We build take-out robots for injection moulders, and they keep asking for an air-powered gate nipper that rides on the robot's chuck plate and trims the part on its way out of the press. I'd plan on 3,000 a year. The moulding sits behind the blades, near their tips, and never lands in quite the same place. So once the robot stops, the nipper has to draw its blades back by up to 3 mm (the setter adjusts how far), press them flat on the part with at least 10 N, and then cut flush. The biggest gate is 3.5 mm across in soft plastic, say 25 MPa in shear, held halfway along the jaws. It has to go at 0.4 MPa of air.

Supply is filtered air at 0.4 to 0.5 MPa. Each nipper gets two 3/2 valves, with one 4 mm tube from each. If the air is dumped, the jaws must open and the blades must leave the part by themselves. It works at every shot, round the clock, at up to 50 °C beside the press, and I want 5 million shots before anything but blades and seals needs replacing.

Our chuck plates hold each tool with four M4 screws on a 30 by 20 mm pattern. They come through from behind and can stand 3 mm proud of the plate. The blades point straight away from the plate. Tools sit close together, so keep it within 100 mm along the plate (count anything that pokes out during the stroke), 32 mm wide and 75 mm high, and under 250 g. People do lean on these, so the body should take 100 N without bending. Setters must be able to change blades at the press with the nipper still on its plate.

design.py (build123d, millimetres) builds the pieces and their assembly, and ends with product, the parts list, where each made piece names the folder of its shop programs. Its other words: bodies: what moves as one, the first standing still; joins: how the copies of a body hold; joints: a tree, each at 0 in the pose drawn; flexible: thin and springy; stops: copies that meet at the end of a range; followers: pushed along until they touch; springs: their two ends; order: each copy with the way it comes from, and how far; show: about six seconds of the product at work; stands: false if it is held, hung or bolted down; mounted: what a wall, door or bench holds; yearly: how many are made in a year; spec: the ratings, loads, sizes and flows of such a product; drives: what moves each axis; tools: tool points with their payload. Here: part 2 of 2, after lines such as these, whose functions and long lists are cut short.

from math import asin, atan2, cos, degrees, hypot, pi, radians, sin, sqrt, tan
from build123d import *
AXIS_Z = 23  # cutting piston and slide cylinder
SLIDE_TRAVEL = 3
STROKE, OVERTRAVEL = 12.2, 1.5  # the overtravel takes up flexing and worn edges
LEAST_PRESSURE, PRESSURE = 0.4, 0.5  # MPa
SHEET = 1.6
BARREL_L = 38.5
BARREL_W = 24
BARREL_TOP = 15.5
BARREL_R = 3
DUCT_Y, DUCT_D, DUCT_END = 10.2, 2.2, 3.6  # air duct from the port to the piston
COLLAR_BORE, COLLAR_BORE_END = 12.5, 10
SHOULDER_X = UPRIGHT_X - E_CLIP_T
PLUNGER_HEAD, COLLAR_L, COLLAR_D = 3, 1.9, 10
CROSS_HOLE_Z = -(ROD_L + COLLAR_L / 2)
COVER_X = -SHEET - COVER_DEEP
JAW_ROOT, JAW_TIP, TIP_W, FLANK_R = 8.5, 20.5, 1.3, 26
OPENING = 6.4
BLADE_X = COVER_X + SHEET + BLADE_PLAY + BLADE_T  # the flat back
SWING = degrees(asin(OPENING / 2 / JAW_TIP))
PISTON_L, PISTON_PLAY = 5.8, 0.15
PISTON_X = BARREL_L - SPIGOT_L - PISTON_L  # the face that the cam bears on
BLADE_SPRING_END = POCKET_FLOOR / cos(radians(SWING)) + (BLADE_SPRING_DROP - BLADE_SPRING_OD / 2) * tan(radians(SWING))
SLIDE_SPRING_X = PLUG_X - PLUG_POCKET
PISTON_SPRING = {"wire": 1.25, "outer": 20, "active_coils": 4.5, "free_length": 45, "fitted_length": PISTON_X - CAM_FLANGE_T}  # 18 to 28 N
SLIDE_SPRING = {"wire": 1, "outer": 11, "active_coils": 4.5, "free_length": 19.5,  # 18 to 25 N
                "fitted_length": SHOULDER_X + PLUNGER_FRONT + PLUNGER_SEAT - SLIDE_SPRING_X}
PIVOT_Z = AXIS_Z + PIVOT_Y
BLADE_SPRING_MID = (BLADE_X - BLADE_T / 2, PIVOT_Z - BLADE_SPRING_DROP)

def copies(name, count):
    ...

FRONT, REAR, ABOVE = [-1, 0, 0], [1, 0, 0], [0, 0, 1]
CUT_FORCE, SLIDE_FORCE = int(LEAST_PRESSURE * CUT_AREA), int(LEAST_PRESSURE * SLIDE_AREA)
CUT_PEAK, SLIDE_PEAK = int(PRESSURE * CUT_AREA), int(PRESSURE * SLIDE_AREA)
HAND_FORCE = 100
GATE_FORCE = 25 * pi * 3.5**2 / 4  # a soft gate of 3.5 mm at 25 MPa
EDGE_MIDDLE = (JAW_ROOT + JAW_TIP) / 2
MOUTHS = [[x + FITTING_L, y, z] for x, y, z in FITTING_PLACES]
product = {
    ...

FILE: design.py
    "stops": [
        {"joint": "slide", "at": 0, "between": ["Rear cap-1", "Plunger-1"]},
        {"joint": "slide", "at": SLIDE_TRAVEL, "between": ["Rear cap-1", "Stroke screw-1"]},  # the screw sets any travel from 0 to 3, and its nut locks it
        {"joint": "cut", "at": 0, "between": ["Piston-1", "Rear cap-1"]},
        {"joint": "cut", "at": STROKE, "between": ["Cam-1", "Near blade-1"]},  # the edges meet, and the cam stalls on both tails
    ],
    "followers": [
        {"joint": "near jaw", "between": ["Near blade-1", "Cam-1"], "toward": -1},
        {"joint": "far jaw", "between": ["Far blade-1", "Cam-1"], "toward": -1},
    ],
    "springs": [
        {"copy": "Slide spring-1", "from": ["body", [SLIDE_SPRING_X, 0, AXIS_Z]], "to": ["bracket", [SLIDE_SPRING_X + SLIDE_SPRING["fitted_length"], 0, AXIS_Z]]},
        {"copy": "Piston spring-1", "from": ["body", [0, 0, AXIS_Z]], "to": ["piston", [PISTON_SPRING["fitted_length"], 0, AXIS_Z]]},
        {"copy": "Blade spring-1", "from": ["far jaw", [BLADE_SPRING_MID[0], -BLADE_SPRING_END, BLADE_SPRING_MID[1]]],
         "to": ["near jaw", [BLADE_SPRING_MID[0], BLADE_SPRING_END, BLADE_SPRING_MID[1]]]},
    ],
    # Supply: filtered air at 0.4 to 0.5 MPa from two 3/2 valves on the robot, by 4 x 2.5 tubes that end at the fittings. There are no electrics.
    # Slide: Fitting body-1, the plunger's airway and cross hole, the ring room behind its head; the spring room breathes by the cap's side vent.
    # Cut: Fitting body-2, the cap's duct, the recess behind the piston; the front room breathes by the windows.
    # With the air dumped, the three springs open the jaws and return piston and slide.
    # Greased with lithium grease and molybdenum disulphide (friction 0.1): ramps, crowns, the cover's inner face, pivot, lap and slide plate. Bores and rings take seal grease.
    "drives": [
        {"joint": "slide", "by": ["Plunger-1", "Rear cap-1"], "rated": SLIDE_FORCE, "peak": SLIDE_PEAK, "speed": 60},
        {"joint": "cut", "by": ["Barrel-1", "Piston-1"], "rated": CUT_FORCE, "peak": CUT_PEAK, "speed": 150},
    ],
    "tools": [{"on": "Near blade-1", "at": [BLADE_X, 0, PIVOT_Z + EDGE_MIDDLE], "payload_kg": 0}],
    # To change blades, take out the pivot screw alone: pinched shut, the pair lifts out upward with its pin and spring.
    "order": [
        {"put": ["Bracket-1"]},
        {"put": copies("Gusset", 2), "from": ABOVE, "travel": 30},
        {"put": ["Slide plate-1"], "from": ABOVE, "travel": 35},
        {"put": copies("Slide plate screw", 3), "from": [0, 0, -1], "travel": 10},
        {"group": "plunger", "steps": [
            {"put": ["Plunger-1"]},
            {"put": ["Plunger O-ring-1"], "from": FRONT, "travel": 5},
            {"put": ["Rod O-ring-1"], "from": REAR, "travel": 12}]},
        {"group": "plug", "steps": [{"put": ["Plug-1"]}, {"put": ["Plug O-ring-1"], "from": REAR, "travel": 5}]},
        {"group": "cap", "steps": [
            {"put": ["Rear cap-1"]},
            {"put": ["@plunger"], "from": FRONT, "travel": 35},
            {"put": ["Slide spring-1"], "from": FRONT, "travel": 16},
            {"put": ["@plug"], "from": FRONT, "travel": 10},
            {"put": ["Circlip-1"], "from": FRONT, "travel": 5},
            {"put": ["Cap O-ring-1"], "from": FRONT, "travel": 8}]},
        {"group": "piston", "steps": [
            {"put": ["Piston-1"]},
            {"put": ["Cam-1"], "from": FRONT, "travel": 15},
            {"put": ["Piston O-ring-1"], "from": REAR, "travel": 8}]},
        {"group": "head", "steps": [
            {"put": ["Pivot pin-1"]},
            {"put": ["Near blade-1"], "from": FRONT, "travel": 10},
            {"put": ["Far blade-1"], "from": FRONT, "travel": 10},
            {"put": ["Blade spring-1"], "from": FRONT, "travel": 8},  # the tails are spread, and it is let into their pockets
            {"put": ["Front cover-1"], "from": FRONT, "travel": 12},
            {"put": ["Pivot screw-1"], "from": FRONT, "travel": 10}]},
        {"group": "body", "steps": [
            {"put": ["Barrel-1"]},
            {"put": ["@cap"], "from": REAR, "travel": 10},
            {"put": copies("Cap screw", 4), "from": REAR, "travel": 35},
            {"put": ["@piston"], "from": FRONT, "travel": 40},
            {"put": ["Piston spring-1"], "from": FRONT, "travel": 32},
            {"put": ["Head plate-1"], "from": FRONT, "travel": 25},
            {"put": copies("Head plate screw", 2), "from": FRONT, "travel": 10},
            {"put": ["@head"], "from": FRONT, "travel": 10},
            {"put": copies("Cover screw", 4), "from": FRONT, "travel": 20},
            {"put": ["E-clip-1"], "from": ABOVE, "travel": 25},
            {"put": ["Label-1"], "from": [0, -1, 0], "travel": 5}]},
        {"put": ["@body"], "from": FRONT, "travel": 65},
        {"put": ["Rubber washer-1"], "from": REAR, "travel": 6},
        {"put": ["Plunger nut-1"], "from": REAR, "travel": 6},
        {"put": ["Stroke screw-1"], "from": REAR, "travel": 16},
        {"put": ["Lock nut-1"], "from": REAR, "travel": 10},
        {"put": ["Fitting body-1", "Fitting collar-1"], "from": REAR, "travel": 10},
        {"put": ["Fitting body-2", "Fitting collar-2"], "from": REAR, "travel": 30},
    ],
    "show": [
        {"move": {"slide": SLIDE_TRAVEL}, "seconds": 0.8},
        {"move": {"cut": STROKE}, "seconds": 0.8},
        {"move": {"cut": 0}, "seconds": 0.7},
        {"move": {"slide": 0}, "seconds": 0.7},
        {"move": {"slide": SLIDE_TRAVEL}, "seconds": 0.8},
        {"move": {"cut": STROKE}, "seconds": 0.8},
        {"move": {"cut": 0}, "seconds": 0.7},
        {"move": {"slide": 0}, "seconds": 0.7},
    ],
    "stands": False,
    "mounted": ["Bracket-1"],
    "spec": {
        "size": [82, 28, None],
        "grams": 210,
        "mates": [["Bracket-1", "M4"]],
        "work": [{"drive": "slide", "by": "fluid", "out": "slide", "travel": SLIDE_TRAVEL, "newtons": 10, "rated": SLIDE_FORCE},
                 {"drive": "cut", "by": "fluid", "out": "near jaw", "travel": round(SWING, 1), "newtons": round(GATE_FORCE * EDGE_MIDDLE), "rated": CUT_FORCE}],
        "loads": [{"in": "Barrel-1", "bar": 10 * PRESSURE}, {"in": "Rear cap-1", "bar": 10 * PRESSURE},
                  {"on": "Front cover-1", "newtons": HAND_FORCE, "way": FRONT, "at": [COVER_X + SHEET, 0, AXIS_Z]},
                  {"on": "Barrel-1", "newtons": HAND_FORCE, "way": [0, -1, 0], "at": [BARREL_L / 2, BARREL_W / 2, AXIS_Z + BARREL_TOP - BARREL_R]},
                  {"on": "Near blade-1", "newtons": SLIDE_PEAK, "way": FRONT, "at": [BLADE_X, -OPENING / 2 - TIP_W, PIVOT_Z + EDGE_MIDDLE]}],
        "flows": [{"of": "air", "bar": 10 * PRESSURE, "in": MOUTHS[0], "out": [SHOULDER_X + CROSS_HOLE_Z, 0, AXIS_Z + (COLLAR_D + COLLAR_BORE) / 4], "bore": 1},
                  {"of": "air", "bar": 10 * PRESSURE, "in": MOUTHS[1], "out": [PISTON_X + PISTON_L, 0, AXIS_Z + DUCT_Y], "bore": 2}],
    },
}
